Makers of sealed electronic and optical packages need an automatic parallel seam welder with a glovebox. Moisture or oxygen trapped under a lid ruins the part months later. The machine must therefore bake bases and lids under vacuum, then place, tack and weld each lid in dry nitrogen without bringing the parts back into room air. One operator loads a charge, starts it and later takes out sealed packages. Gloves are for clearing faults and changing worn electrodes.

It runs two shifts a day in a clean room. It is a premium product: yield and gas purity come before price, but floor space is scarce. Twelve machines are built a year by a small builder of special machines. That number pays for no moulds or press tools, and a few fitters do all the assembly.

| Target or limit | Value |
|---|---|
| First package | 20 × 30 × 4 mm, lid 0.3 mm |
| Later lids, width between seams | 5 to 150 mm, with changed tooling |
| Charge | at least 180 packages |
| Welding rate, charge baked | at least 250 an hour |
| Bake | 180 °C, within ±3 °C over the charge, below 0.2 mbar |
| Oxygen and water at the weld | under 5 ppm each |
| Lid offset on its base | at most 0.1 mm |
| Force of each seam roller | adjustable from 3 to 18 N |
| Gloved hands | motion stops before a hand reaches it |
| Space in use, with all that opens standing open | 4.2 × 1.5 × 2.3 m (length, depth, height) |
| Mass | at most 2,200 kg |
| Supplies on site | 400 V three-phase, 32 A; nitrogen and air at 5 bar |

## Design

**What the brief asks of the machine**

Three loads size most of it. Vacuum puts about 15 kN on each lock door (0.31 × 0.488 m × 101 kPa). The glovebox sees only some 10 mbar, or 550 N on the clear part of the wide window. The weld pulses heat leads and contacts. Length is the tightest room limit.

**From oven to exit in 3.53 m**

1. **Stack the charge.** A tray of 210 × 250 × 6 mm has 24 pockets, for twelve bases and their twelve lids. The 180 packages asked need 15 trays. Laid in one row these take 3,150 mm, which leaves too little for welding and exit. I stack 18 shelves at a pitch of 25 mm instead: 216 packages in one narrow oven.

2. **Five bays in line:** oven, lift, welding chamber, lift, exit lock. Four are 520 mm long and the middle one 1,450. A second oven could bake while the first charge is welded, but another 520 mm bay takes the length with open doors from 3,774 to 4,294 mm. I accept one oven, and the wait for each bake.

3. **Three chambers, not one box.** The lifts need height, so their bays reach down to 205 mm above the floor. The welding chamber's floor is at 820 mm, which leaves room below it for electrics, blower and gas purifier. The unloading side is the loading side turned half round, so most pieces serve both.

**Heat without air**

4. **One heated plate per tray.** In vacuum there is no convection, so each tray lies on its own 10 mm aluminium plate with a 250 W heater, thermocouple and controller. The heaters run on 48 V, which is safe to touch and too low for a glow discharge. Together they take 4.5 kW from a 5 kW supply. PEEK racks hold the plates and keep their heat from the steel walls.

5. **Lock doors of 20 mm aluminium.** The plate's stress under vacuum is about 0.5 × 0.101 × 310² / 20² = 12 MPa. A 5 mm hollow cord in a groove 3.8 mm deep is squeezed 24% when the door meets metal.

6. **The inner gate lifts 6 mm, then slides 300 mm.** A gate that only slid would drag its seal over the flange. Two 50 mm cylinders give 1,960 N at 5 bar, against about 1,100 N for the cord. Two welded hooks take this force past the slide.

**Keeping the nitrogen dry**

7. **Clean the gas in a loop.** The welding chamber holds about 1.2 m³, and a 60 m³/h blower changes it 50 times an hour. Doing that with fresh nitrogen would use 1,000 l/min. The gas passes sieve and copper catalyst, then a fine filter. Cylinders inside the chambers run on nitrogen, so their leaks do no harm.

**Placing and welding a lid**

8. **Two stations on one bed.** At the first, a nozzle picks a lid, cameras see lid and base, and two sprung electrodes tack it. The nozzle turns on a preloaded ball spline, without backlash. At the second, two rollers weld opposite edges while the table travels.

9. **Turn the tray, not the head.** The table turns 90° for the other two edges. Turning the head would twist its two 35 mm² leads. A second weld station needs another gantry axis, 509 mm from motor to tail block; placed in line it brings the open length to 4,283 mm.

10. **Rollers on separate slides.** Each slide travels 100 mm, so the seams can lie 3 to 203 mm apart. Each roller floats 8 mm against a 2.2 N/mm spring, while a soft relief spring carries the floating weight at first touch. Force runs from about 2 N at first touch to 22 N at full float, and a load cell reads the main spring.

11. **The bearing is the contact.** The rollers are copper CuCr1Zr, 18 mm across with a 15° cone. A silver-graphite bush carries both load and current to a copper axle. One slotted pin releases roller and bush through the gloves.

12. **Leads sized by heating.** I plan 200 seam pulses of 800 A for 2 ms in 12 s: √(200 × 800² × 0.002 / 12) = 146 A r.m.s., or 4.2 A/mm².

**Hands inside**

13. **A light curtain inside the glove ports.** Curtain, relay and braking take 15 + 15 + 70 ms. At 2 m/s a hand moves 200 mm in that time. The air cylinders' stop isn't in this sum and has to be measured. Two ports are in the rear window, and a third beside them brings both hands to the rollers. None reaches the lift bays: how a jammed tray is freed there without opening a hatch must be worked out before release.

**Making twelve a year**

- **Chambers:** 3 mm stainless 304, and 5 mm for the two walls that carry the locks, laser cut and TIG welded from inside. Window flanges are 15 mm thick, so their tapped holes stay blind and can't leak.
- **Locks:** 8 mm stainless walls between milled flanges, passivated after welding.
- **Doors and gate leaves:** routed from cast plate with faces already milled. The dovetail needs a 10 mm entry hole for its cutter, which also vents the groove.
- **Heating plates:** milled, with the heater's groove underneath; its lips are rolled over the heater, so no adhesive meets the vacuum.
- **Gantry beam:** aluminium plate, milled to 35 mm. Rail seats and the lands that align them are cut in one setting.
- **Rollers:** turned with the bush's seat and the rim in one chucking, so that the rim runs true.
- **Frame and cabinets:** sawn 50 × 100 × 4 mm tube, and laser-cut, bent and powder-coated sheet.
- **Bought:** ball screw stages, motors, rails, cylinders, pumps, valves, heaters, cameras, weld supply, analysers and controls.

**Order of assembly**

1. Weld the frame, add the end cabinets and casters, and set blower and purifier.
2. Bolt the three chambers together on trestles and lower them as one.
3. Fit gate slides, lifts, forks and shutters. Three hollow jacks under each lift set its fork true, once conveyors and shelves are in.
4. Lower the 1,310 × 740 mm bed through the 1,320 × 804 mm roof hatch.
5. Pass the conveyors in through the lock openings and tunnels, then lower the gantry.
6. Bolt on oven and exit lock; add pumps and gates.
7. Fit the electrics and the lines inside the chambers; glaze the windows and close the hatches.
8. Fit the instruments, then the outer cables and gas lines, and the service panels last. Leak-test, purge and calibrate.

**Check against the brief**

| Target | Verdict |
|---|---|
| First package | Met: pockets 20.2 × 30.2 mm |
| Later lids | Met by the rollers: 3 to 203 mm between seams. Placing and tacking are to be tested with other trays, nozzles and tack yokes. **Missed** at the wide end: a 150 mm square base and its lid don't fit side by side on a 250 mm tray. Such lids must travel on trays of their own, and the nozzle hold each until its base arrives; that leaves half the shelves for bases. A held lid reaches 75 mm from the nozzle and hides the base from the camera that looks down 62 mm beside it, so this camera must move farther out |
| Charge | Met: 18 × 12 = 216 |
| Welding rate | To be tested; 12 s each would give 300 an hour, and 250 leaves 28 s to change each tray of twelve |
| Bake and vacuum | To be tested; laid out for 200 °C and 0.133 mbar |
| Oxygen and water | To be tested |
| Lid offset | To be tested |
| Roller force | Met by calculation: 2 to 22 N |
| Gloved hands | **Missed** at one place. A turning tray stays 233 mm from the curtain, but the gantry's rear carriages come within about 180 mm of its upper edge, against the 200 needed. They need a fixed guard. A sheet that ends 185 mm above this edge and 110 mm from the curtain would make the way over it √(110² + 185²) = 215 mm; how it is held, and how the gas filter still gets out past it, has to be worked out |
| Space, all open | Length and height met: 3,774 and 2,000 mm. Depth is 1,332 mm only while the gloves stay folded; the chamber's 3 to 6 mbar pushes them out, by up to 800 mm, so their ports need covers |
| Mass | To be tested by weighing; planned at 1,600 kg, while a sum of the pieces gives some 1,820 kg |
| Supplies | **Missed** for one gas: the purifier is regenerated with forming gas, which needs a bottle of its own. Can the buyer give it a place outside the clean room, and a line from there? The model below has neither bottle nor line yet. The chamber's vent and the regeneration also need exhaust lines, which the brief doesn't list: can the buyer provide them? Current is met: weld and heater supplies take 9 + 7.5 = 16.5 A of each phase, and the single-phase loads some 15.5 A in all. Even all on one phase these would only bring it to about 32 A; shared out evenly they bring each to some 22 A. Cylinder forces are reckoned at the full 5 bar; if regulators and lines leave 4 bar, a gate still presses with 1,570 N against the 1,400 N of the cord and 20 mbar in the lock |
| Cost | Not costed |
| Two shifts a day, clean room | Not shown: the life of seals, contact bushes and moving cables, and the dust given off, are to be tested; the buyer must name the room's class |

**Trade-offs I accept**

- Welding stops while the next charge bakes, so daily output depends on bake time.
- The tack electrodes stand a fixed 29 mm apart, which suits the first lid only.
- The purifier loop draws from and returns to the welding chamber alone. The lift bays rely on purge gas and on flow through the tunnels.
- Analysers and weld supply stand on the roof hatches, and must come off before a hatch is opened. The weld supply weighs 24 kg and stands 1.73 m up, and the wide lid weighs 33 kg, so both need lifting eyes and a hoist. With slings at 45° the hook rises to about 2.5 m over the wide lid; the headroom for this has to be checked.

The model below doesn't yet have the gantry's guard, the lifting eyes, the glove ports' covers, or the trays and the camera's new place for wide lids. Guard, eyes and covers must be in it before it is released; trays and camera can wait for the first wide package.

design.py (build123d, millimetres) builds the pieces and their assembly, and ends with product, the parts list, where each made piece names the folder of its shop programs. Its other words: bodies: what moves as one, the first standing still; joins: how the copies of a body hold; joints: a tree, each at 0 in the pose drawn; stops: copies that meet at the end of a range; couples: gears, screws, belts and cables; springs: their two ends; order: each copy with the way it comes from, and how far; show: about six seconds of the product at work; yearly: how many are made in a year; spec: the ratings, loads, sizes and flows of such a product; drives: what moves each axis; tools: tool points with their payload; harnesses: wires and cables with their ends, holds and runs, cut to length; fills: oil, gas, sand, potting or vacuum in a vessel, not drawn. Part 1 of 10:

FILE: design.py
"""Automatic parallel seam welder in a nitrogen enclosure.

Five bays from left to right: vacuum oven, loading lift, welding chamber, unloading lift, exit lock.
Sizes come first, then features, pieces, the layout (places, screws, joints, order), the wiring, the assembly and the product.
"""
import functools
import itertools
import math
from collections import defaultdict
from contextlib import contextmanager

from build123d import *


ADD, CUT = Mode.ADD, Mode.SUBTRACT
PX, NX, PY, NY, PZ, NZ = (1, 0, 0), (-1, 0, 0), (0, 1, 0), (0, -1, 0), (0, 0, 1), (0, 0, -1)
SIDES = (-1, 1)


def span(size):
    """From and to: a single number lies evenly about zero."""
    return tuple(sorted(size)) if isinstance(size, tuple) else (-size / 2, size / 2)


def about(middle, size):
    return middle - size / 2, middle + size / 2


def grid(pitch_x, pitch_y, nx=2, ny=2, centre=(0, 0)):
    return [(centre[0] + (i - (nx - 1) / 2) * pitch_x, centre[1] + (j - (ny - 1) / 2) * pitch_y) for j in range(ny) for i in range(nx)]


def border(pitch_x, pitch_y, nx, ny):
    """The outer points of a grid: the bolts round a window or a flange."""
    return [p for k, p in enumerate(grid(pitch_x, pitch_y, nx, ny)) if k % nx in (0, nx - 1) or k // nx in (0, ny - 1)]


def pair(x, y, centre=(0, 0)):
    return [(centre[0] + s * x, centre[1] + s * y) for s in SIDES]


def diagonal(pitch_x, pitch_y):
    """Two opposite corners of a square of holes, for light loads."""
    return pair(pitch_x / 2, pitch_y / 2)


# ============================== Sizes ==============================
# ---- Machine
BAY, MID_BAY, DEPTH = 520, 1450, 1110
LENGTH = 4 * BAY + MID_BAY
MID_X = LENGTH / 2
SKIRT_Z, ROOF_Z = 120, 1700
LINE_Y, BELT_Z = 585, 1140  # middle and underside of the trays on their way through

# ---- Screws: pitch, clearance hole, cap head, counterbore, key
METRIC = {2.5: (0.45, 2.9, 4.5, 5, 2), 3: (0.5, 3.4, 5.5, 6, 2.5), 4: (0.7, 4.5, 7, 7.5, 3), 5: (0.8, 5.5, 8.5, 9.5, 4), 6: (1, 6.6, 10, 11, 5), 8: (1.25, 9, 13, 14, 6), 10: (1.5, 11, 16, 17.5, 8), 12: (1.75, 13.5, 18, 20, 10)}
BUTTON_HEAD = {3: (5.7, 1.65, 2), 4: (7.6, 2.2, 2.5), 5: (9.5, 2.75, 3), 6: (10.5, 3.3, 4), 8: (14, 4.4, 5)}  # diameter, height, key
FLANGE_HEAD = {5: (11.8, 1.5, 8, 5.4)}  # DIN 6921: the flange's diameter and thickness, flats, height
SET_SCREW_KEY, WELD_NUT = {3: 1.5, 4: 2}, (4, 9, 3.5)  # DIN 929: thread, flats, height
TAP_PAST, DRILL_PAST = 2, 4  # pitches beyond a screw's tip
PRESS = 0.03  # undersize of holes that take a pin or a bearing

# ---- Ball screw axis of the gantry: x runs from the bearing block to the tail block, z = 0 is its seat
RAIL_15 = dict(w=15, h=15, waist=11, pitch=60, top=28, gap=4.3, block=(61.4, 34), steel=39.4, holes=(26, 26))
RAIL_MINI_15 = dict(w=15, h=10, waist=12.6, pitch=40, top=16, gap=4, block=(42.1, 32), steel=26.7, holes=(20, 25))
RAIL_MINI_9 = dict(w=9, h=6.5, waist=7.4, pitch=20, top=10, gap=2, block=(28.9, 20), steel=18.9, holes=(10, 15))
AXIS_STROKE = {"Short": 200, "Long": 480}
AXIS_RAIL = {"Short": 280, "Long": 560}
AXIS_GAUGE, AXIS_Z = 86, 31  # between the rails; height of the screw
AXIS_LAND = (AXIS_GAUGE - RAIL_15["w"], 1.5)  # milled on the beam: both rails lie against it, and the bearing blocks and the motor plate straddle it
SADDLE = (80, 128, 56)
SADDLE_HOLES = grid(60, AXIS_GAUGE)
BUFFER_D, BUFFER_L, BUFFER_AT = 15, 18, (36, 41)
END_BLOCK, END_BLOCK_SCREWS = (17, 124, 54), 52
MOTOR_PLATE, MOTOR_X = (12, 96, 62), -96
BALL_SCREW_D, BALL_SCREW_LEAD, BALL_NUT_D, BALL_NUT_PCD = 16, 10, 28, 38
SUPPORT_PILOT, SUPPORT_PCD = 36, 44  # FK12
TAIL_SEAT = 25.99  # fit K7 to M7 for a bearing 6000
SERVO_SQUARE, SERVO_PILOT, SERVO_PCD, SERVO_TORQUE = 60, 50, 70, (0.64, 1.9)
COUPLING_D, COUPLING_L, COUPLING_X = 40, 44, -38

# ---- Lead screw slide that sets a seam head to the lid's width: x runs from the motor plate to the end plate
SLIDE_STROKE, SLIDE_LEAD = 100, 2
SLIDE_BASE_W, SLIDE_BASE_T, SLIDE_PLATE_T, SLIDE_SCREW_Z = 64, 10, 8, 39
SLIDE_BLOCK = (56, 44, 62)
SLIDE_BLOCK_HOLES = grid(42, 32)
SLIDE_ROOM, SLIDE_FEET = SLIDE_STROKE + SLIDE_BLOCK[0], grid(124, 54)
SLIDE_END = SLIDE_ROOM / 2 + SLIDE_PLATE_T  # the two slides butt there, and their rollers span lids of 3 to 203
NEMA17, NEMA17_L, NEMA17_PILOT, NEMA17_HOLES = 42.3, 40, 22, diagonal(31, 31)  # the pilot centres it

# ---- Bought ball screw stages
STAGES = {
    "Table": dict(sold_as="ball screw stage 86 x 46, lead 10, stroke 200, one-cable AC servo 0.2 kW 230 V", w=86, h=46, axis=30, d=15, lead=10, stroke=200, slide=80, head=75, tail=15,
                  motor=(60, 80), torque=(0.64, 1.9), speed=500, feet=(6, 16, grid(200, 46)), holes=grid(60, 56)),
    "Lift": dict(sold_as="ball screw stage 86 x 46, lead 10, stroke 480, bevel head, AC servo 0.4 kW 230 V with brake", w=86, h=46, axis=30, d=15, lead=10, stroke=480, slide=80, head=75, tail=15,
                 motor=(60, 74), sideways=180, torque=(1.27, 3.8), speed=250, feet=(6, 16, grid(360, 46)), holes=grid(60, 56)),
    "Head": dict(sold_as="ball screw stage 60 x 46, lead 5, stroke 100, one-cable AC servo 0.1 kW 230 V with brake", w=60, h=46, axis=23, d=12, lead=5, stroke=100, slide=56, head=45, tail=10,
                 motor=(40, 110), torque=(0.32, 0.95), speed=250, feet=(4, 14, grid(130, 30)), holes=SLIDE_BLOCK_HOLES),
    "Fork": dict(sold_as="ball screw stage 50 x 44, lead 8, stroke 300, stepper motor NEMA 17 24 V 1.3 A", w=50, h=44, axis=21, d=8, lead=8, stroke=300, slide=40, head=20, tail=10,
                 motor=(42, 34), torque=(0.15, 0.28), speed=120, feet=(4, 14, grid(240, 20)), holes=grid(26, 24)),
}

# ---- Guided air cylinders
LIFT_CYLINDER = dict(bore=25, stroke=30, body=(93, 42, 68), gap=6, plate=10, rods=(16, 64))
TACK_CYLINDER = dict(bore=12, stroke=10, body=(58, 26, 39), gap=5, plate=8, rods=(6, 41))
AIR_BAR = 5

# ---- Trays and packages: bases and lids lie in alternate columns
TRAY, TRAY_R, TRAY_PINS, PIN_D = (210, 250, 6), 8, pair(64, 0), 4
TRAY_HOLE, TRAY_SINK = 4.2, 8  # the pins find a tray that lies 2 off its place, and take one that is still 50 K warm
TRAY_LEAD_IN = 1  # round its lower edge: it finds the rails from 2 off, and a nest from 1.5
POCKET_PITCH, POCKET_COUNT, POCKET_DEEP = (32, 50), (6, 4), 2
PACKAGE, LID_T = (20, 30, 4), 0.3

# ---- Bed, tables and gantry
BED, BED_Y, BED_Z = (1310, 740, 20), 590, 873
BED_BEARER_X, BED_BOLTS_Y = (-540, 0, 540), 290
TACK_X, CAMERA_X, SEAM_X = 1400, 1600, 2080
SEAM_HEAD_X = SEAM_X + POCKET_PITCH[0] / 2
TABLE_FOOT = (96, 116, 20)
PLATFORM, PLATFORM_Z = (180, 200, 10), BELT_Z + 22  # raised
STEM_D, STEM_FLANGE, STEM_HOLES = 24, (48, 6), pair(18, 0)
TENON, TENON_PLAY, MORTISE_DEEP = (16, 3), 0.03, 2.5  # two flats on the stem set the platform within 0.1 degrees
DOWEL_L, STEM_DOWELS, STEM_SPIGOT = 10, {"Tack stem": pair(13, 13), "Seam stem": [(13, 13)]}, (20, 3)
ROTARY, ROTARY_PLATE_T, ROTARY_MOTOR_X = (64, 64, 30), 8, 58
COLUMN, COLUMN_X, COLUMN_Y = (50, 140), (1170, 1680, 2385), 870
BEAM, BEAM_Y, BEAM_Z = (1310, 190, 35), 857, 1446
BEAM_NOTCHES, BEAM_NOTCH_Y = ((1140, 1260), (1880, 1992)), 806  # the looms rise through them to the chains
BEAM_EYES = ((1300, 780), (2400, 780))
GANTRY_AXIS_Y, GANTRY_AXIS_X = 882, {"Long": 1724, "Short": 2238}  # the bearing blocks of the tack and the seam axis
ARM_Y, ARM_T, ARM_W, ARM_DROP = 731, 16, 80, 266
ARM_STEP, HANGER_T = 16, 25  # the 28 N of electrodes and nozzle move the tips by 0.05
CHAIN, CHAIN_R, CHAIN_PITCH, CHAIN_Y = (48, 23), 60, 31, 789
CHAIN_RUNS = {"Tack": (403, 124), "Seam": (310, 155)}  # straight lengths, lower and upper
CHAIN_TOW, CHAIN_END = 78, 30  # from an arm's middle to the chain's mouth, so that the leads are tied well behind their bend; length of the end brackets
CHAIN_SHOE_T = 4
TONGUE_Z = 2 * CHAIN_R - SADDLE[2] - ARM_T - CHAIN_SHOE_T - 0.5

# ---- Conveyor, one each side of the middle
CONVEYOR_X = (632, 1736)  # idler and drive shaft
CONVEYOR_RAIL, CONVEYOR_GAP = (12, 42), 252
BELT_W, BELT_T, BELT_Y, PULLEY_D = 7, 1, 120.5, 22
PULLEY_Z, PULLEY_RIM = BELT_Z - BELT_T - PULLEY_D / 2, PULLEY_D + 1.6
IDLER_THREAD, IDLER_RELIEF, IDLER_SLOT = (8, 13), (6.2, (-1.6, 1.6)), (2, 1.5)
TRAY_STOP = (-23, -18)  # from the idler: a tray runs against it and stands over the fork's pins
LEG_D, LEG_X, LEG_STUD, LEG_RELIEF, TOMMY_HOLE = 25, (1140, 1660), (12, 19), (9.4, 3.2), (6, 30)
TRAY_SENSOR_X, TRAY_SENSOR = 1480, (5, 28)
SPACER_T, SHAFT_D, BUSH_D = 22, 12, 16
SHAFT_FLAT, SHAFT_FLAT_AT = (6, 0.5), (8 - BELT_Y, BELT_Y - 8)  # for the pulleys' set screws

# ---- Seam heads: z = 0 is the roller's axis, x points to the other head
ROLLER_D, ROLLER_CONE, ROLLER_X, ROLLER_TRACK = 18, 15, (25, 35.5), 34.5
ROLLER_Z, SEAM_DOWN = 1196, 26  # down to the lid and through the whole float: 2 to 22 N a roller
AXLE_D, AXLE_PLAY, AXLE_END, HEAD_W = 5, 0.03, ROLLER_X[1] - 2.2, 20
CONTACT_BUSH_D, CONTACT_FLANGE = 8, (10, 1)
BUSH_PRESS, JOURNAL_PLAY, JOURNAL_X = 0.02, 0.07, ROLLER_X[0] - 2  # pressing closes the bush by up to 0.03, which leaves it 0.04 of play or more
AXLE_BLOCK_X, AXLE_BLOCK_Z = (-10, 22), (-7, 12)
ADAPTER_Z, INSULATOR_Z, SEAT_Z, SEAT_FOOT_Z, SEAT_W = (12, 22), (22, 36), (36, 80), (36, 42), 24
HEAD_PLATE, HEAD_PLATE_Z, HEAD_RAIL_Z = (54, 8), (34, 130), 68
HEAD_RAIL_L, FLOAT, FLOAT_Z = 50, 8, 60
SPRING_D, SPRING_L, LOAD_CELL, CELL_SEAT = 10, 32, (16, 8), 12  # the spring bears on a seat on the cell's button, so far under the lug
HEAD_SPRING = dict(wire=1.1, outer=SPRING_D, active_coils=8, free_length=33, fitted_length=SPRING_L)  # 2.2 N/mm
RELIEF_SPRING = dict(wire=0.5, outer=5.5, active_coils=11, free_length=24, fitted_length=14)  # 0.4 N/mm: it carries the 3.7 N that the floating parts weigh
RELIEF_SPRING_AT, RELIEF_POCKET, RELIEF_LEDGE = (-16, 15.5), (6, 3), (8, 8)
RELIEF_SPRING_Z = SEAT_Z[0] + RELIEF_POCKET[1] - RELIEF_SPRING["fitted_length"]
PIN_RELIEF, PIN_SLOT = (2.3, (AXLE_END - 1.4, AXLE_END)), (1.6, 0.8)
LUG_X, LUG_T = -31, 2
CROSS_PLATE, CROSS_Z = (4 * SLIDE_END + 4, SLIDE_BASE_W, 10), 100
WELD_CAMERA, WELD_CAMERA_DROP, WELD_CAMERA_TILT, WELD_CAMERA_STUD = (17, 42), 33, 25, (5, 8)  # under the cross plate

# ---- Tack head: z = 0 is the nozzle's tip
NOZZLE_Z, TACK_DOWN, NOZZLE_FLOAT = 1200, 36, 4
NOZZLE_D, NOZZLE_BORE, NOZZLE_THREAD, PISTON_D, PISTON_TOP = 8, 3.3, (4, 7), 6, 55
SPLINE_D, SPLINE_NUT, SPLINE_KEYWAY = 5, (10, 18), 0.8
SLEEVE_D, SLEEVE_Z, NOZZLE_SPRING_L = 14, (28, 120), 20
NOZZLE_L, SPLINE_Z = SLEEVE_Z[0] - NOZZLE_FLOAT, (SLEEVE_Z[0], SLEEVE_Z[0] + SPLINE_NUT[1])
SLEEVE_BORE, NOZZLE_SPRING = PISTON_D + 0.03, dict(wire=0.5, outer=5.5, active_coils=12, free_length=30, fitted_length=NOZZLE_SPRING_L)  # 3.6 to 5.1 N, of which the vacuum takes 2.4
PICKER_Z, PICKER_BRACKET_T, PICKER_UNION, DOWN_CAMERA_X = 130, 8, (16, -42), -62
TACK_PLATE_Y, TACK_PLATE_Z, TACK_BLOCK_Z = 90, (66, 190), 160
ELECTRODE_D, ELECTRODE_Z, YOKE_T = 8, (6, 33), 22  # its tip, and the underside of the yoke
ELECTRODE_AT, ELECTRODE_COLLAR, ELECTRODE_PLAY, ELECTRODE_FLOAT = pair(0, PACKAGE[1] / 2 - 0.5), 12, 0.05, 6
ELECTRODE_SPRING = dict(wire=1, outer=11.4, active_coils=5, free_length=19.5, fitted_length=17)  # 1.6 N/mm: each tip presses with 12 N at the end of the cylinder's stroke
ELECTRODE_SPRING_Z = ELECTRODE_Z[1] - ELECTRODE_SPRING["fitted_length"]

# ---- In front of the conveyor
INNER_MONITOR, INNER_SCREEN, INNER_MONITOR_AT = (290, 186, 32), (258, 148), (1862, 300, 1450)
MONITOR_POST, MONITOR_POST_X = 30, 1845
DUCT, DUCT_X, DUCT_TOP = (50, 50), 1812, 1274
IONISER, IONISER_AT = (62, 45, 150), (1672, 282, 1022)
TRAY_READER_AT, TRAY_READER_AIM = (1575, 262, 1075), (122, 16)  # turned and tilted toward the edge of a tray on the raised tack table

# ---- Frame
FRAME_TUBE, FRAME_Z, FRAME_INSET = (50, 100, 4), 205, 10  # its wall takes threads M4
FRAME_CROSS_X = (35.5, 370, MID_X - 540)  # and mirrored
CASTER_PAD, CASTER_AT, MID_CASTER_Y = (120, 120, 12), (98, 80), 260
CASTER_SWIVEL, CASTER_STEM = -35, (12, 15)
CASTER_H = FRAME_Z - FRAME_TUBE[1] - CASTER_PAD[2]
STAND_TUBE, POST_TUBE, STAND_Y = (50, 50, 4), (50, 50, 6), (357, 860)  # the posts' wall takes threads M6
WALL, SHEET, MOUNTING_T, SEAM_GAP = 3, 2, 4, 1  # 10 mbar stress the largest chamber wall to 60 MPa and the wide pane to 3
LOCK_WALL_T = 5  # the full oven, with 250 N on its open door, stresses it to 95 MPa
FLOOR_Z, FLOOR_TONGUE_W = FRAME_Z + WALL, 400
TROUGH_X = (FRAME_CROSS_X[1] + FRAME_TUBE[0] / 2, FRAME_CROSS_X[2] - FRAME_TUBE[0] / 2)  # cables and hoses pass under each lift bay
TROUGH_Y, TROUGH_W, TROUGH_Z = 350, 280, 120
END_DROP, MIDDLE_DROP = (410, 505), (1062, 1190)  # the openings in the floors over its ends

# ---- Chambers
CHAMBER_GAP = 4  # for the tunnels' gaskets
TALL_W, MID_W = BAY - CHAMBER_GAP, MID_BAY - CHAMBER_GAP
TALL_X = (1.5 * BAY, LENGTH - 1.5 * BAY)
CHAMBER_X = (TALL_X[0], MID_X, TALL_X[1])
MID_FRONT_Y, MID_FLOOR_Z = 150, 820
WINDOW_BOLTS, BOLT_EDGE, WINDOW_BORDER = {"Tall": (6, 17), "Wide": (16, 8), "Glove": (6, 3)}, 20, 55
WINDOWS = {"Tall": (440, 1320), "Wide": (1240, 600), "Glove": (810, 370)}
TALL_WINDOW_Z, WIDE_WINDOW_Z = 976, 1305
GLOVE_WINDOW_AT, GLOVE_PITCH, GLOVE_PORT_D = (1650, 1220), 450, 220
WALL_GLOVE_AT = (2285, 1135)  # with the window's right port it brings both hands to the rollers
PORT_THREAD, PORT_SPIGOT, PORT_FLANGE_D, PORT_RING_T, PORT_GASKET = (210, 2), 22, 236, 12, (2, 1.6)  # the gasket as cut and as squeezed
PORT_RUN_OUT = 1.5 * PORT_THREAD[1]
CURTAIN, CURTAIN_X, CURTAIN_Z, CURTAIN_SCREWS = (26, 330, 28), (1263, 2430), 1180, 100  # transceiver and mirror
REAR_STOP_AT = (GLOVE_WINDOW_AT[0], 660)
PANE_T, PANE_LAP, PANE_GASKET_T, WINDOW_FLANGE_T = 8, 30, 2, 15
WINDOW_DEPTH, PANE_SQUEEZE = PANE_T + 2 * PANE_GASKET_T + WALL, 1  # a third of each sponge lip
LID_INSET, LID_Y, LID_Z = 33, (90, 1020), 1728
RIM_W, RIM_T = 23, 20
GASKET_T, GASKET_GAP = 4, 3  # solid rubber, at the locks and the feedthrough plate
HATCH_SPONGE_T, TUNNEL_SPONGE_T = 8, 6  # squeezed to 5 and 4
HATCHES = {"Tall": (390, 864, DEPTH / 2, (2, 4)), "Wide": (1320, 804, LINE_Y, (5, 3))}  # opening, its middle in y, bolts
TUNNEL_Z, TUNNEL_FRAME = 1157, (462, 280, 26)
TUNNEL_BOLTS = {"load": border(54, 50, 9, 6), "unload": border(144, 125, 4, 3)}  # those of the unloading side
TUNNEL_CUT, TUNNEL_POCKET, TUNNEL_SLOT, TUNNEL_PLATE_T = (400, 218), (328, 180), (320, (1103, 1180)), 6
TUNNEL_WALL_X = MID_X - MID_W / 2 + WALL  # inner face of the welding chamber's left wall
SHUTTER_W, SHUTTER_Z, SHUTTER_TAB = 360, (1193, 1287), 30  # open
SHUTTER_PAD, SHUTTER_RAIL_AT, SHUTTER_CARRIAGE_Z = (300, 30, 8), (248, 1350), 1325  # beside the line, and height
SHUTTER_CYLINDER = dict(bore=20, stroke=100, cap=27, length=168, neck=(22, 1.5, 20), rod=8)  # ISO 6432
SHUTTER_CYLINDER_AT, SHUTTER_BRACKET = (41, 307, 1530), (58, 40, 20)  # off the wall, beside the line, height of its bracket
FEED_AT, FEED_CUT, FEED_PLATE, FEED_BOLTS = (203, 432), (95, 238), (165, 300, 15), border(45, 54, 4, 6)
FEED_GLANDS, MOTOR_GLAND = grid(42, 52, 2, 3, (0, 18)), 1
SIGNAL_BULKHEAD, POWER_BULKHEAD = (16, 14, 20), (20, 17, 24)  # thread x 1.5, the sockets that pass through it, flats
FEED_THREADS = [(POWER_BULKHEAD if k == MOTOR_GLAND else SIGNAL_BULKHEAD)[0] for k in range(len(FEED_GLANDS))]
FLOOR_HEADER, FLOOR_HEADER_AT, FLOOR_PORTS = (480, 100), (1495, 1015), sorted(grid(36, 40, 13, 2))  # plates of gas-tight sockets and hose bulkheads
GAS_HEADER, GAS_HEADER_AT, GAS_PORTS = (50, 150), (1000, 560), grid(0, 50, 1, 3)
FLOOR_EARTH_AT, BAY_EARTH_AT = (-198, 40), (15, 25)  # each chamber's earth stud is on its header
SOCKET_HEADER, HEADER_T, HEADER_LAP, HEADER_PROUD = (95, 195), 4, 9, 12
WELD_STUDS_AT, WELD_STUDS_D, RELIEF_AT, RELIEF_D = (2020, 1030), 60, (2400, 1040), 25
VENT_VALVE_AT, VENT_OUTLET, STRAINER = (2452, 1040), (100, 45), (60, 70)  # the outlet lies so far behind the valve and under the floor
SENSOR, SENSOR_Z, SENSOR_OFF_WALL = (36, 34, 150), 1230, 75
SENSOR_AT = ((960, 48), (2410, 225), (2928, 48))
CHAMBER_LAMP, CHAMBER_LAMP_Y = (350, 24, 12), (60, MID_FRONT_Y + 18, 60)
FILTER, FILTER_AT, FILTER_FRAME_T = (260, 140, 90), (2200, 1338), 20
FILTER_STAY = 55  # the light curtain passes behind the housing
FILTER_Y = DEPTH - WALL - FILTER_STAY - FILTER[2]
FILTER_CATCH = (4, 5)  # diameter, and how far inside the housing
BAY_DUCT, BAY_DUCT_Y, BAY_DUCT_Z = (40, 25), (100, 155, 210), (560, 1005)

# ---- Gas plant
KF = {25: (40, 26.2, 28, 24), 40: (55, 41.2, 44.5, 39)}  # ISO 2861: flange, recess, tube, bore
KF_STUB_L, KF_WEB = 30, 3.9
PLANT_Y, BLOWER_X, SUCTION_X, PURIFIER_X, PLANT_PIPE_Z = 995, 1765, 1850, 2180, 258
PURIFIER_D, PURIFIER_WALL, PURIFIER_CAP_T, GAS_VALVE_L = 204, 2, 10, 130
PURIFIER_PLATE_T, PURIFIER_FLOOR_Z = 6, 228  # base and floor; the top of the floor
PURIFIER_SCREEN_Z, PURIFIER_HEATER, HEATER_BOX = 285, (2, 270), (36, 30, 245)  # the band's thickness and height; its terminal box's size, depth and place
PLANT_PORT_Y, PURIFIER_JACKET_T = 10, 10  # blower and column stand so far in front of their ports
REGENERATION_AT, PLANT_FEET = pair(68, 0), pair(88, 0, (0, -88))
PURIFIER_RELIEF_AT, VALVE_BORE = (0, -76), 4
COOLING_NECK = (12, 9, 70)  # outside, bore, length: from the cap at 240 C it passes 2 W, which warm a valve by 20 K
BELLOWS_D, BELLOWS_PITCH, OUTLET_BELLOWS_L = 54, 6, 85
RISER_D, JACKET_T, WELD_GAP = 44, 15, 0.1
BLOWER_BAR, LOOP_BORE, PUMP_BORE = 0.04, 35, 20  # clear bores for 60 and 17 m3/h at some 15 m/s
G_QUARTER = (13.16, 1.337)  # ISO 228 G1/4
PLANT_TOP_Z = MID_FLOOR_Z - KF_STUB_L - 2 * KF_WEB - GAS_VALVE_L

# ---- Oven and exit lock, given for the oven
LOCK_ROOM, LOCK_Z, LOCK_X, LOCK_T = (284, 462), 1381, (305, 499), 8  # vacuum stresses the walls to 30 MPa and the doors to 12
LOCK_FLANGE_T, INNER_FLANGE, OUTER_FLANGE, LOCK_BOSS = 20, (396, 574), ((-212, 248), 520), (334, 512, 9)
LOCK_BOLTS, LOCK_GASKET_W = border(178, 267, 3, 3), 6
LOCK_GASKET_GROOVE, LOCK_BOLT_LAND = (387, 565, 11.5), (368, 546, 2)  # the groove's outer and inner wall
LOCK_WALL_X = BAY + CHAMBER_GAP / 2 + LOCK_WALL_T  # inner face of the lift bay's wall
SEAL_PATH, SEAL_CORD = (310, 488, 20), 5  # the hollow cord goes home under 0.7 N/mm, 1100 N in all
SEAL_GROOVE, SEAL_FLANK, SEAL_ENTRY = (8.6, 3.8), 60, 10  # a dovetail, 4.2 at its mouth; the hole by which the cutter enters also vents it
LOCK_PORTS, FILL_PORT = {"pump": (370, 1220), "gauge": (435, 1330)}, (420, 1440)  # x and z on the side wall
SHELF_COUNT, SHELF_PITCH, SHELF_Z = 18, 25, 1165
SHELF, SHELF_X, FORK_NOTCH = (218, 274, 10), 415, (194, 72)
HEATER_W, HEATER_Z, HEATER_BEND, HEATER_PLUG, HEATER_PLUG_Y = 4, -6.5, 12, (6, 12), -133  # square sheath; its middle lies so far under the plate's top
HEATER_PATH = [(-20, HEATER_PLUG_Y), (-20, -105), (95, -105), (95, -60), (-97, -60), (-97, 60), (95, 60), (95, 105), (-20, 105)]
HEATER_GROOVE, HEATER_LIP = HEATER_W + 0.1, 0.7  # so far each lip is rolled over the sheath, which it presses on the groove's floor
NEST_DEEP, NEST_PLAY = 2, 0.5  # the recess that places a tray on its heating plate
RACK_X, RACK_L, RACK_WINDOW, KEEPER = LOCK_X[0] + 1, {"Oven": 150, "Magazine": 192}, (114, 410), (10, 450, 3)
SHELF_EDGE = (RACK_X - SHELF_X + 0.4, RACK_X - SHELF_X + RACK_L["Oven"] - 0.4)  # what lies in the racks, between keeper and socket strip, with room to grow
HEATER_PLUG_X = (SHELF_EDGE[1] + 1, SHELF_EDGE[1] + HEATER_PLUG[1])
RACKS = {"Oven": (10, 5.6, (-SHELF[2], 0.3)), "Magazine": (25, 10, (0, 12))}  # thickness, depth of the grooves, their flanks from each shelf's top
OVEN_FEED_X, OVEN_FEED_D, SOCKET_STRIP, BANK = 470, 26, (28, 140, 13), 6  # six shelves share a feedthrough, a bank of relays and an output of the 48 V supply
SHELF_SOCKET, SOCKET_FLOAT, SOCKET_FUNNEL, PLUG_NOSE = (8.4, 15), 1.6, 0.8, 1.5  # nose and funnel meet from 2.3 off; play and a warm rack put a plug 1.2 off
OVEN_FEED_Z = [SHELF_Z + HEATER_Z + (k + (BANK - 1) / 2) * SHELF_PITCH for k in range(0, SHELF_COUNT, BANK)]
OUTER_DOOR, DOOR_PIVOT, DOOR_EAR, HINGE_PIN = (330, 508, 20), 192, 240, (10, 50)
HINGE_BLOCK, CLAMP_Y, DOOR_LAGGING = (30, 20, 20), 207, (280, 490, 15)
CLAMP_CASE, CLAMP_BORE, CLAMP_ROD, CLAMP_ARM = (77, 90), 63, 20, (62, 30, 18)  # 1400 N, levered to 2500 N on the seal; the cord and 20 mbar ask 1400
CLAMP_STROKE, CLAMP_LOCK = 5, (66, 30)  # no finger enters under the lifted arm; diameter and length of the rod lock
DOOR_FLAG, DOOR_SENSOR_AT, DOOR_SENSOR = 36, (187, -100), (12, 40)  # the door's tab, and the safety switch under it
DOOR_CATCH_AT, DOOR_MAGNET, STRIKER_T, CATCH_STUD, DOOR_HANDLE_X = (187, 100), (32, 7), 3, (6, 8), 60  # the handle is 75 from the clamp's arm
CATCH_POCKET = (DOOR_MAGNET[0] + 2, DOOR_MAGNET[1] + STRIKER_T + 0.2)
ANGLE_VALVE_A, GAUGE_L, FILL_VALVE_L, PUMP, PUMP_INLET = 50, 88, 80, (430, 265, 290), 155
PUMP_TAP = (0, 70, 268)  # a second, small inlet; it is capped on the oven's pump
PUMP_Y = LINE_Y + LOCK_ROOM[0] / 2 + LOCK_T + KF_STUB_L + KF_WEB + ANGLE_VALVE_A
HOSE_L = LOCK_PORTS["pump"][1] - ANGLE_VALVE_A - 2 * KF_WEB - FLOOR_Z - PUMP[2]

# ---- Inner gate: it lifts off its seal, then slides aside, and is drawn open
GATE_STROKE, GATE_PAD, GATE_PAD_Z = 300, (520, 30, 15), (1040, 1678)
GATE_LIFT, GATE_CARRIER_T, GATE_CARRIER_Z = 6, 15, (1085, 1668)  # the rest of the cylinders' stroke takes up what carrier and guide give
GATE_LEAF_X = LOCK_X[1] + LOCK_FLANGE_T + LOCK_BOSS[2] + GATE_LIFT
GATE_CARRIER_X = GATE_LEAF_X + OUTER_DOOR[2] + 1
GATE_CYLINDER, GATE_CYLINDER_PITCH = dict(bore=50, stroke=10, body=(64, 64, 41)), 260
RODLESS, RODLESS_SLIDE, TIE_BRIDGE = (520, 50, 50), 120, (16, 10, 4)
GATE_HOOK, GATE_HOOK_Z, GATE_HOOK_GAP = (70, 200, 15), (GATE_CARRIER_Z[0] + 3, GATE_CARRIER_Z[1] - 12), 0.2
GATE_GUIDE_L, GATE_GUIDE_PLAY = 370, (0.5, 1.5)  # toward the wall and away from it: the hooks bear before the guide does
GATE_PAD_Y = (LINE_Y + GATE_STROKE / 2, LINE_Y + 30 + GATE_GUIDE_L / 2)  # the guide begins beside the upper hook

# ---- Lift and fork
PLINTH, PLINTH_AT, PLINTH_Z = (280, 575), (860, 572.5), 285
LIFT_X, LIFT_COLUMN_Y, LIFT_MIDDLE_Z, LIFT_UP = 925, 750, 740, 10
LIFT_FOOT, LIFT_COLUMN = (130, 100, 15), (100, 30, 740)
JACK_AT, JACK_THREAD, JACK_L = [(-53, 37), (53, 37), (53, -37)], (12, 1), 28  # the foot stands on three hollow screws
JACK_GAP, JACK_BORE, JACK_HEX = 3, 8, (14, 6)  # they tilt it by 1.5 degrees and let it shift 1.5 each way, until the fork is true to rails and shelves
MAST_T, MAST_FRONT_Y, MAST_PLATE = 20, 510, (80, 80, 10)
FORK_X, FORK_SEAT, FORK_BLADE, FORK_Z = 798, (360, 104, 10), (330, 68, 4), BELT_Z + 4
ISLAND_PITCH, ISLAND_W, ISLAND_H, ISLAND_Y, BED_ISLAND_AT = 21, 96, 112, 400, (1880, 860)
FORK_TRAY_X = 720  # middle of a tray on the drawn-back fork

# ---- End cabinets; x on a console is counted from its middle
CONSOLE_X, CONSOLE_W = (BAY / 2, LENGTH - BAY / 2), BAY - SEAM_GAP
CONSOLE_Z, CONSOLE_H = (SKIRT_Z + ROOF_Z) / 2, ROOF_Z - SKIRT_Z
CONSOLE_SIDE, CONSOLE_BACK_Y, REAR_SIDE, REAR_LINER_Y = 125, 180, 100, 985
DECK_Z, DECK_SKIRT = 890, 56
MONITOR, MONITOR_Z, MONITOR_GLASS, MONITOR_LCD = (424, 272), 1497, (396, 238), (346, 195)
MONITOR_CUT, SCREEN_ROOM = (404, 252), 1.2
BUTTON_Z, BUTTON_HOLE = 1300, 22.3
LEFT_BUTTONS = dict(zip(range(-178, 176, 70), ("Green button", "Key switch", "Blue button", "Blue button", "Red button", "Stop")))
RIGHT_BUTTONS = {-122: "Red button", 0: "Stop", 122: "Key switch"}
NICHE_W, NICHE_Z, NICHE_DEEP = 426, (1051, 1212), 75
SHELF_FLAP, FLAP_AT, FLAP_PIVOT, FLAP_PIVOT_HOLE = (425, 208, 20), (-34, 1052), (11, 1060), 4.03
FLAP_TAIL, FLAP_HEEL, FLAP_STOP = 70, 12, (NICHE_W, 13, 4)  # the tail bears up under the stop: 250 N on the flap's edge stress it to 85 MPa
MOUSE_POCKET, MOUSE_POCKET_AT = (156, 52, 34), (98, 1126)
KEYBOARD, KEYBOARD_X, KEYBOARD_Y, MOUSE_X, BOW_HANDLE = (300, 112, 12), -52, -69, 155, (128, 9, 8)  # the handle's span, straight foot and rod
BOW_KNEE = (12, 60)  # radius and angle
HEAT_RECESS, HEAT_RECESS_Z = (400, 44), (212, 808)
CONTROLLER_AT = [(x, z) for x, z in grid(100, 92, 4, 6, (0, 500)) if abs(x) > 100 or z < 500]
READOUT_Z, ISOLATOR_Z, COVER_CUT, COVER_T = 580, 725, (202, 124), 4
COVER_SCREWS = grid(HEAT_RECESS[0] - 28, HEAT_RECESS_Z[1] - HEAT_RECESS_Z[0] - 28)
GAS_RECESS, GAS_RECESS_Z = (310, 75), (218, 812)
FLOWMETER, FLOWMETER_AT = (32, 205, 30), grid(58, 225, 5, 2, (0, 440))
REGULATOR_AT = ((-45, 730), (35, 730))
INLET, INLET_AT = (44, 90), (1077, 195)
VENT_SLOT, VENT_Z, LEAD_BUSH_D = (130, 8), (440, 770), 25
CABINET_PLATE, CABINET_PLATE_AT = (520, 620, 18), (503, 430)
RELAY_RAIL_L, RELAY_Z = 440, 680
LACING_D, LACING_W, LACING_Y = 8, 200, 186
LACING_TOP = DECK_Z - SHEET - LACING_D / 2
BRUSH_CUT, DECK_OPENINGS = (154, 134), ((155, 234), (155, -270))  # under the lock's two sides
GAS_INLET, GAS_INLET_AT, GAS_INLET_PORTS = (170, 44), (3270, 300), grid(32, 0, 5, 1)
MANIFOLD, MANIFOLD_AT, MANIFOLD_PITCH = (30, 24), (695, (730, 620)), 22  # one for nitrogen, one for air
MANIFOLD_PORTS = grid(MANIFOLD_PITCH, 0, 13, 1)
MANIFOLD_L = (len(MANIFOLD_PORTS) + 2) * MANIFOLD_PITCH
PURGE_PORTS, PURGE_COIL = 5, (22, 55)  # the first ports of the nitrogen manifold lie behind its solenoid valve
PURGE_VALVE_X = MANIFOLD_PORTS[PURGE_PORTS][0] - MANIFOLD_PITCH / 2
EXHAUST_VALVE, EXHAUST_VALVE_AT, EXHAUST_PORTS = (110, 50, 30), (760, 545), grid(20, 0, 4, 1)  # the inlet, and an outlet for each valve island

# ---- Fascia and service panels
FASCIA_Z, FASCIA_OPENING = 921, (1270, (995, 1621))
PANEL_T, PANEL_EDGE = 1.5, 9
SERVICE_PANELS = {"Front": dict(w=722, top=918, latch_pitch=340, latch_z=769), "End": dict(w=881, top=831, latch_pitch=420, latch_z=661)}
LATCH, LATCH_TRAVEL, LATCH_BOLT = (104, 126), 14, (16, (-15.2, -9.2))
REAR_PANEL_Z = (150, 816)
FAN, FAN_CUT, FAN_AT = 150, 125, (1290, 630)
ROOF_LINES_AT, ROOF_RISER_X = (2320, 650), 2450  # where the roof instruments' lines leave at the rear, and rise beside the last glove

# ---- On the roof
INSTRUMENT_Y, INSTRUMENT_FOOT = 100, 7
ANALYSER, ANALYSER_X = (254, 140, 260), (784, 1228, 1505, 1782, 2754)
WELD_SUPPLY, WELD_SUPPLY_X = (482, 218, 450), 2199
LAMP_AT, LAMP_D, LAMP_Z = (3125, 62), 52, (168, 300)

# ---- Electrics, behind the front service panels
BACKPLATE, BACKPLATE_Z = (1180, 480, MOUNTING_T), 528
BACKPLATE_Y = STAND_Y[0] - STAND_TUBE[0] / 2 - BACKPLATE[2]
DIN_RAIL_L, DIN_RAIL_Z = 1040, (605, 370)
PANEL_DUCT, PANEL_DUCT_Z = (60, 60, 1040), (735, 470)
DEVICE_GAP, SWITCHGEAR, RAIL_START = 10, ("Main breaker", "Branch breakers", "Contactor"), (5, 15, 15)  # the switchgear stands side by side
RAIL_DEVICES = {  # rail (the third is in the left cabinet), size, count
    "Main breaker": (0, (54, 90, 78), 1),
    "Branch breakers": (0, (216, 90, 78), 1),
    "Contactor": (0, (45, 85, 100), 3),
    "Power supply": (0, (86, 125, 135), 1),
    "Servo drive": (0, (100, 168, 175), 3),
    "Stepper drive": (0, (80, 140, 110), 2),
    "Terminal row": (1, (300, 56, 52), 1),
    "Load relays": (1, (64, 80, 78), 1),
    "Fuse terminals": (1, (110, 70, 60), 1),
    "Safety relay": (1, (68, 100, 120), 1),
    "Controller": (1, (270, 100, 82), 1),
    "Heater relays": (2, (130, 110, 125), 3),
}
DEVICE_MODULES = {"Main breaker": 3, "Branch breakers": 12, "Servo drive": 3, "Stepper drive": 4, "Terminal row": 36, "Load relays": 4, "Fuse terminals": 13, "Safety relay": 3, "Controller": 9, "Heater relays": BANK}
BOARD, BOARD_R, BOARD_X, BOARD_Z, REGULATOR_TAB = (100, 72, 1.6), 1, 2200, 19, (-41, 3.3)  # amplifies the load cells and the weld voltage
BOARD_TERMINALS = {"J1": (-30, 26), "J2": (20, 26), "J3": (-15, -26), "J4": (30, -26)}
EARTH_AT = (MID_X + BED_BEARER_X[0], STAND_Y[0] - STAND_TUBE[0] / 2, 255)
TRANSFORMER, TRANSFORMER_AT, TRANSFORMER_FEET = (200, 120, 130), (WELD_STUDS_AT[0], 820), pair(80, 30)
HEATER_SUPPLY, HEATER_SUPPLY_AT = (110, 280, 300), (280, 400)
DOOR_SWITCH, DOOR_SWITCH_AT = (36, 26, 13), ((1620, 47, PX), (1910, 47, PX), (47, 350, NY))  # each senses the ledge of a panel that covers live parts

# ---- Wiring
TERMINAL_Z, TIE_HOLE, TIE_PITCH, STOP_GAP = 30, 6, 300, 22
TERMINAL_Y, FIELD_GROUPS = BACKPLATE_Y - TERMINAL_Z, (-100, 0, 100)
SWITCHED_LOADS = ("oven pump", "lock pump", "blower", "regeneration")


# ============================== Features ==============================
def at(x=0, y=0, z=0, up=PZ, along=None):
    """A place whose z axis is up and whose x axis is along."""
    return Location(Plane((x, y, z), along or {PX: PY, NX: NY, PY: NX}.get(up, PX), up))


def block(xs, ys, zs, mode=ADD, r=0):
    """A rectangle, with corners of radius r, extruded along z."""
    (x0, x1), (y0, y1), (z0, z1) = span(xs), span(ys), span(zs)
    with BuildSketch(Plane.XY.offset(z0)) as outline:
        with Locations(((x0 + x1) / 2, (y0 + y1) / 2)):
            RectangleRounded(x1 - x0, y1 - y0, r) if r else Rectangle(x1 - x0, y1 - y0)
    extrude(outline.sketch, amount=z1 - z0, mode=mode)


def rod(d, length, centres=(0, 0), axis="z", mode=ADD):
    """Bosses or bores along an axis; centres are given in the other two coordinates."""
    a, b = span(length)
    with BuildSketch({"z": Plane.XY.offset(a), "x": Plane.YZ.offset(a), "y": Plane.XZ.offset(-b)}[axis]) as circles:
        with Locations(*(centres if isinstance(centres, list) else [centres])):
            Circle(d / 2)
    extrude(circles.sketch, amount=b - a, mode=mode)


def bore(d, length, centres=(0, 0), axis="z"):
    rod(d, length, centres, axis, CUT)


def hexagon(flats, zs, mode=ADD):
    with BuildSketch(Plane.XY.offset(zs[0])) as outline:
        RegularPolygon(flats / 2, 6, major_radius=False)
    extrude(outline.sketch, amount=zs[1] - zs[0], mode=mode)


def turned(*profile, mode=ADD):
    """A profile of (radius, z) revolved about z."""
    with BuildSketch(Plane.XZ) as section:
        with BuildLine():
            Polyline(*profile, close=True)
        make_face()
    revolve(section.sketch, Axis.Z, mode=mode)


def folded(w, h, t, left=0, right=0, bottom=0, top=0):
    """Sheet w x h over its bends, outer face on z = 0, with flanges of these depths bent to -z at an inside radius of t."""
    bend, gap = 2 * t, 0.2
    xs = (-w / 2 + bend * bool(left), w / 2 - bend * bool(right))
    ys = (-h / 2 + bend * bool(bottom), h / 2 - bend * bool(top))
    block(xs, ys, (-t, 0))
    for depth, side, plane, half, (a, b), ends in ((left, -1, Plane.XZ.offset(-ys[1]), w / 2, ys, (bottom, top)), (right, 1, Plane.XZ.offset(-ys[1]), w / 2, ys, (bottom, top)),
                                                   (bottom, -1, Plane.YZ.offset(xs[0]), h / 2, xs, (left, right)), (top, 1, Plane.YZ.offset(xs[0]), h / 2, xs, (left, right))):
        if not depth:
            continue
        with BuildSketch(plane) as arc:
            with Locations((side * (half - bend), -bend)):
                Circle(bend)
                Circle(t, mode=CUT)
            with Locations((side * half, 0)):
                Rectangle(2 * bend, 2 * bend, mode=Mode.INTERSECT)
        extrude(arc.sketch, amount=b - a, dir=plane.z_dir)
        wall, run = (side * half, side * (half - t)), (a - (t - gap) * bool(ends[0]), b + (t - gap) * bool(ends[1]))
        block(*((run, wall) if plane.z_dir.X else (wall, run)), (-depth, -bend))


def box_tube(w, h, wall, length):
    block(w, h, length, r=2 * wall)
    block(w - 2 * wall, h - 2 * wall, length, CUT, r=wall)


def flat_ring(outer, inner, t, r=0, outer_r=0):
    block(*outer, (0, t), r=outer_r)
    block(*inner, (0, t), CUT, r=r)


def screw_holes(name):
    """The hole series of a piece: clearance holes, counterbores and tapped holes for the screws that the layout puts in it."""
    for kind in ("clear", "sink", "core", "tap"):
        cutters = [Solid.make_cylinder(d / 2, (Vector(b) - Vector(a)).length, Plane(a, z_dir=Vector(b) - Vector(a))) for k, d, a, b in sorted(HOLES[name]) if k == kind]
        if cutters:
            add(cutters, mode=CUT)


# ============================== Pieces ==============================
PIECES = {}
ALUMINIUM = {"material": "aluminium 6061-T6", "finish": "anodised aluminium"}
TOOLING_PLATE = {"material": "aluminium tooling plate", "finish": "aluminium"}
STAINLESS = {"material": "stainless steel 304", "finish": "brushed stainless steel"}
PAINT = "#b7bcae paint"
PANEL = {"material": "steel DC01", "finish": PAINT}
STEEL = {"material": "mild steel S235", "finish": PAINT}
PAINTED_STAINLESS = {"material": "stainless steel 304", "finish": PAINT}
COPPER = {"material": "copper CuCr1Zr", "finish": "copper"}
PEEK = {"material": "PEEK", "finish": "#b9a583 plastic"}
GASKET = {"material": "rubber EPDM", "finish": "black rubber"}
SPONGE = {"material": "foam", "finish": "black rubber"}  # closed-cell EPDM


def made(name, stuff, **more):
    """Enters a made piece in the parts list."""
    PIECES[name] = {"folder": name.lower().replace(" ", "_"), **stuff, **more}
    return functools.cache


def bought(name, sold_as, finish="steel", grams=None, material="steel", **more):
    """Enters a bought piece in the parts list; without grams it is a standard part."""
    PIECES[name] = {"bought": sold_as, **({"finish": finish, "grams": grams, "material": material} if grams else {}), **more}
    return functools.cache


def thread(d, pitch, start, end, male=True):
    return {"male": male, "d": d, "pitch": pitch, "from": start, "to": end}


def pipe_thread(centre, length, male=False):
    return thread(*G_QUARTER, [*centre, 0], [*centre, length], male)


# ---- Screws
def make_cap_screw(d, length):
    with BuildPart() as p:
        rod(d, (-length, 0))
        rod(METRIC[d][2], (0, d))
        hexagon(METRIC[d][4], (0.45 * d, d), CUT)
    return p.part


def make_button_screw(d, length):
    across, high, key = BUTTON_HEAD[d]
    with BuildPart() as p:
        turned((0, -length), (d / 2, -length), (d / 2, 0), (across / 2, 0), (across / 2, 0.15 * high), (0.41 * across, 0.6 * high), (0.22 * across, high), (0, high))
        hexagon(key, (0.4 * high, high), CUT)
    return p.part


def make_dome_bolt(d, length):
    with BuildPart() as p:
        rod(d, (-length, 0))
        hexagon(10, (0, 4))
        rod(8, (4, 11))
        chamfer(p.edges().sort_by(Axis.Z)[-1], 2)  # crown
    return p.part


def make_flange_bolt(d, length):
    across, thick, flats, high = FLANGE_HEAD[d]
    with BuildPart() as p:
        rod(d, (-length, 0))
        rod(across, (0, thick))
        hexagon(flats, (0, high))
    return p.part


def make_set_screw(d, length):
    with BuildPart() as p:
        rod(d, (-length, 0))
        hexagon(SET_SCREW_KEY[d], (-d / 2, 0), CUT)
    return p.part


# ---- Profile rails
def rail_section(size, length, play=0.0, mode=ADD):
    w, waist, h = size["w"] / 2 + play, size["waist"] / 2 + play, size["h"]
    half = [(w, -play), (w, 0.45 * h), (waist, 0.58 * h), (waist, 0.68 * h), (w, 0.8 * h), (w, h + play)]
    with BuildSketch(Plane.YZ) as section:
        Polygon(*half, *[(-y, z) for y, z in reversed(half)], align=None)
    extrude(section.sketch, amount=length / 2, both=True, mode=mode)


def profile_rail(name, size, length):
    with BuildPart() as p:
        rail_section(size, length)
        screw_holes(name)
    return p.part


def rail_carriage(name, size):
    length, width = size["block"]
    with BuildPart() as p:
        block(size["steel"], width, (size["gap"], size["top"]))
        block(length, width - 1, (size["gap"], size["top"] - 0.6))
        rail_section(size, length, 0.05, CUT)
        screw_holes(name)
    return p.part


@bought("Short rail", "profile rail and carriage 15, standard, 11.4 kN", "ground steel", 406, "bearing steel")
def make_short_rail():
    return profile_rail("Short rail", RAIL_15, AXIS_RAIL["Short"])


@bought("Long rail", "profile rail and carriage 15, standard, 11.4 kN", "ground steel", 812, "bearing steel")
def make_long_rail():
    return profile_rail("Long rail", RAIL_15, AXIS_RAIL["Long"])


@bought("Carriage", "profile rail and carriage 15, standard, 11.4 kN", "ground steel", 180, "bearing steel")
def make_carriage():
    return rail_carriage("Carriage", RAIL_15)


# ---- Ball screw axis
def axis_room(size):
    """Between the bearing block and the tail block."""
    return AXIS_STROKE[size] + SADDLE[0] + 2 * BUFFER_L


def ball_screw(size):
    end = axis_room(size) + 2
    with BuildPart() as p:
        rod(BALL_SCREW_D, (2, end))
        rod(12, (-37, 2))
        rod(10, (-52, end + 11))
    return p.part


@bought("Short ball screw", "ball screw and nut 16 x 10, 10.8 kN", "bright steel", 510, "bearing steel", threads=[thread(12, 1, [0, 0, -37], [0, 0, -29])])
def make_short_ball_screw():
    return ball_screw("Short")


@bought("Long ball screw", "ball screw and nut 16 x 10, 10.8 kN", "bright steel", 910, "bearing steel", threads=[thread(12, 1, [0, 0, -37], [0, 0, -29])])
def make_long_ball_screw():
    return ball_screw("Long")


@bought("Ball nut", "ball screw and nut 16 x 10, 10.8 kN", "grey steel", 241, "bearing steel")
def make_ball_nut():
    with BuildPart() as p:
        rod(48, (-10, 0))
        block(48, 40, (-10, 0), Mode.INTERSECT)
        rod(BALL_NUT_D - 0.02, (0, 47))
        bore(BALL_SCREW_D + 0.1, (-10, 47))
        screw_holes("Ball nut")
    return p.part

@bought("Screw support", "angular contact bearing unit FK12 with lock nut M12 x 1", "blackened steel", 130, "steel C45")
def make_screw_support():
    with BuildPart() as p:
        rod(54, (-27, -17))
        block(44, 44, (-27, -17), Mode.INTERSECT)
        rod(SUPPORT_PILOT - 0.02, (-17, 0))
        bore(19.1, (-27, 0))
        bore(23.1, (-21.05, -4.95))
        screw_holes("Screw support")
    return p.part


@bought("Screw support inner", "angular contact bearing unit FK12 with lock nut M12 x 1", "ground steel", 35, "bearing steel", threads=[thread(12, 1, [0, 0, -36], [0, 0, -29], False)])
def make_screw_support_inner():
    """Inner rings, collars and lock nut."""
    with BuildPart() as p:
        rod(19, (-29, 2))
        rod(23, (-21, -5))
        block(19, 19, (-36, -29), r=4)
        bore(12, (-36, 2))
    return p.part


def bearing_ring(d, outside, width, outer):
    """A ball bearing's outer ring with its shields, or its inner ring."""
    split = d + 0.32 * (outside - d)
    with BuildPart() as p:
        rod(outside if outer else split, (0, width))
        bore(split + 0.1 if outer else d, (0, width))
        if outer:
            for zs in ((0, 0.3), (width - 0.3, width)):
                bore(outside - 0.25 * (outside - d), zs)
    return p.part


@bought("Tail bearing outer", "BEARING 6000")
def make_tail_bearing_outer():
    return bearing_ring(10, 26, 8, True)


@bought("Tail bearing inner", "BEARING 6000")
def make_tail_bearing_inner():
    return bearing_ring(10, 26, 8, False)


BUFFER_THREAD = thread(4, 0.7, [-END_BLOCK[0] / 2, *BUFFER_AT], [END_BLOCK[0] / 2, *BUFFER_AT], False)


def land_groove(t):
    block(t, AXIS_LAND[0] + 0.04, (0, AXIS_LAND[1] + 0.5), CUT)


def end_block(name, seat):
    t, w, h = END_BLOCK
    with BuildPart() as p:
        block(t, w, (0, h))
        land_groove(t)
        bore(seat, t, (0, AXIS_Z), "x")
        bore(4, t, BUFFER_AT, "x")  # M4 for the buffer
        screw_holes(name)
    return p.part


@made("Bearing block", ALUMINIUM, threads=[BUFFER_THREAD])
def make_bearing_block():
    return end_block("Bearing block", SUPPORT_PILOT)


@made("Tail block", ALUMINIUM, threads=[BUFFER_THREAD])
def make_tail_block():
    return end_block("Tail block", TAIL_SEAT)


@made("Servo plate", ALUMINIUM)
def make_servo_plate():
    t, w, h = MOTOR_PLATE
    with BuildPart() as p:
        block(t, w, (0, h))
        land_groove(t)
        bore(SERVO_PILOT, t, (0, AXIS_Z), "x")
        screw_holes("Servo plate")
    return p.part


@made("Saddle", ALUMINIUM)
def make_saddle():
    length, width, top = SADDLE
    with BuildPart() as p:
        block(length, width, (RAIL_15["top"], top))
        block(length, 48, (11, top))
        bore(BALL_NUT_D, length, (0, AXIS_Z), "x")
        screw_holes("Saddle")
    return p.part


@bought("Buffer", "rubber buffer 15 x 18, stud M4 x 10", "black rubber", 6, "rubber NBR", threads=[thread(4, 0.7, [0, 0, 0], [0, 0, -10])])
def make_buffer():
    with BuildPart() as p:
        rod(BUFFER_D, (0, BUFFER_L))
        rod(4, (-10, 0))
    return p.part


@bought("Coupling", "bellows coupling 10 N m, 40 x 44, clamp hubs, bores 14 and 10", "aluminium", 94, "aluminium")
def make_coupling():
    with BuildPart() as p:
        rod(COUPLING_D - 8, (-COUPLING_L, 0))
        for zs in ((-14, 0), (-COUPLING_L, 14 - COUPLING_L)):
            rod(COUPLING_D, zs)
        bore(10, (-COUPLING_L, 0))
        bore(14, (-COUPLING_L, -16))
    return p.part


SERVO_200 = "one-cable AC servo motor 60 flange, 0.2 kW, 3000 rpm, 230 V"


@bought("Servo case", SERVO_200, "black paint", 783, "aluminium and steel")
def make_servo_case():
    with BuildPart() as p:
        block(SERVO_SQUARE, SERVO_SQUARE, (-58, 0))
        bore(20, (-58, 0), grid(56, 56))
        rod(56, (-80, -58))
        block(22, (20, 39), (-72, -40))
        block(SERVO_SQUARE, SERVO_SQUARE, (-7.5, 0), r=3)
        rod(SERVO_PILOT - 0.02, (0, 3))
        bore(14.1, (-50, 3))
        screw_holes("Servo case")
    return p.part


@bought("Servo shaft", SERVO_200, "steel", 117, "steel C45")
def make_servo_shaft():
    with BuildPart() as p:
        rod(14, (-49.9, 30))
    return p.part


# ---- Bought ball screw stages
def stage_room(size):
    return size["stroke"] + size["slide"]


def stage_rail(name):
    """The U rail with its bearing housings and the motor's case; its middle of travel is the origin, and the motor lies toward -x."""
    size = STAGES[name]
    half, w, h = stage_room(size) / 2, size["w"], size["h"]
    (square, length), face, z = size["motor"], -half - size["head"], size["axis"]
    with BuildPart() as p:
        block((face - length, face), square, about(z, square))
        chamfer(p.edges().filter_by(Axis.X), square / 10)
        if "sideways" in size:  # behind a bevel head
            block((face - length, face - length + square), (0, size["sideways"]), about(z, square - 2))
        block((face, half + size["tail"]), w, (0, h - 4))
        block(2 * half, w - 16, (10, h), CUT)
        block(2 * half, w, (h - 12, h), CUT)
        block((face, face + 8), square, about(z, square))
        bore(size["d"] - 3.9, (face - 20.1, half + size["tail"] - 2), (0, z), "x")
        screw_holes(f"{name} stage rail")
    return p.part


def stage_slide(name):
    size = STAGES[name]
    with BuildPart() as p:
        block(size["slide"], size["w"] - 16.1, (10.05, size["h"]))
        bore(size["d"] + 0.1, size["slide"], (0, size["axis"]), "x")
        screw_holes(f"{name} stage slide")
    return p.part


def stage_screw(name):
    size = STAGES[name]
    half = stage_room(size) / 2
    with BuildPart() as p:
        rod(size["d"], 2 * half - 0.1, (0, size["axis"]), "x")
        rod(size["d"] - 4, (-half - size["head"] - 20, half + size["tail"] - 3), (0, size["axis"]), "x")
    return p.part


@bought("Table stage rail", STAGES["Table"]["sold_as"], "blackened steel", 4800)
def make_table_stage_rail():
    return stage_rail("Table")


@bought("Table stage slide", STAGES["Table"]["sold_as"], "ground steel", 1000)
def make_table_stage_slide():
    return stage_slide("Table")


@bought("Table stage screw", STAGES["Table"]["sold_as"], "bright steel", 470)
def make_table_stage_screw():
    return stage_screw("Table")


@bought("Lift stage rail", STAGES["Lift"]["sold_as"], "blackened steel", 8900)
def make_lift_stage_rail():
    return stage_rail("Lift")


@bought("Lift stage slide", STAGES["Lift"]["sold_as"], "ground steel", 1000)
def make_lift_stage_slide():
    return stage_slide("Lift")
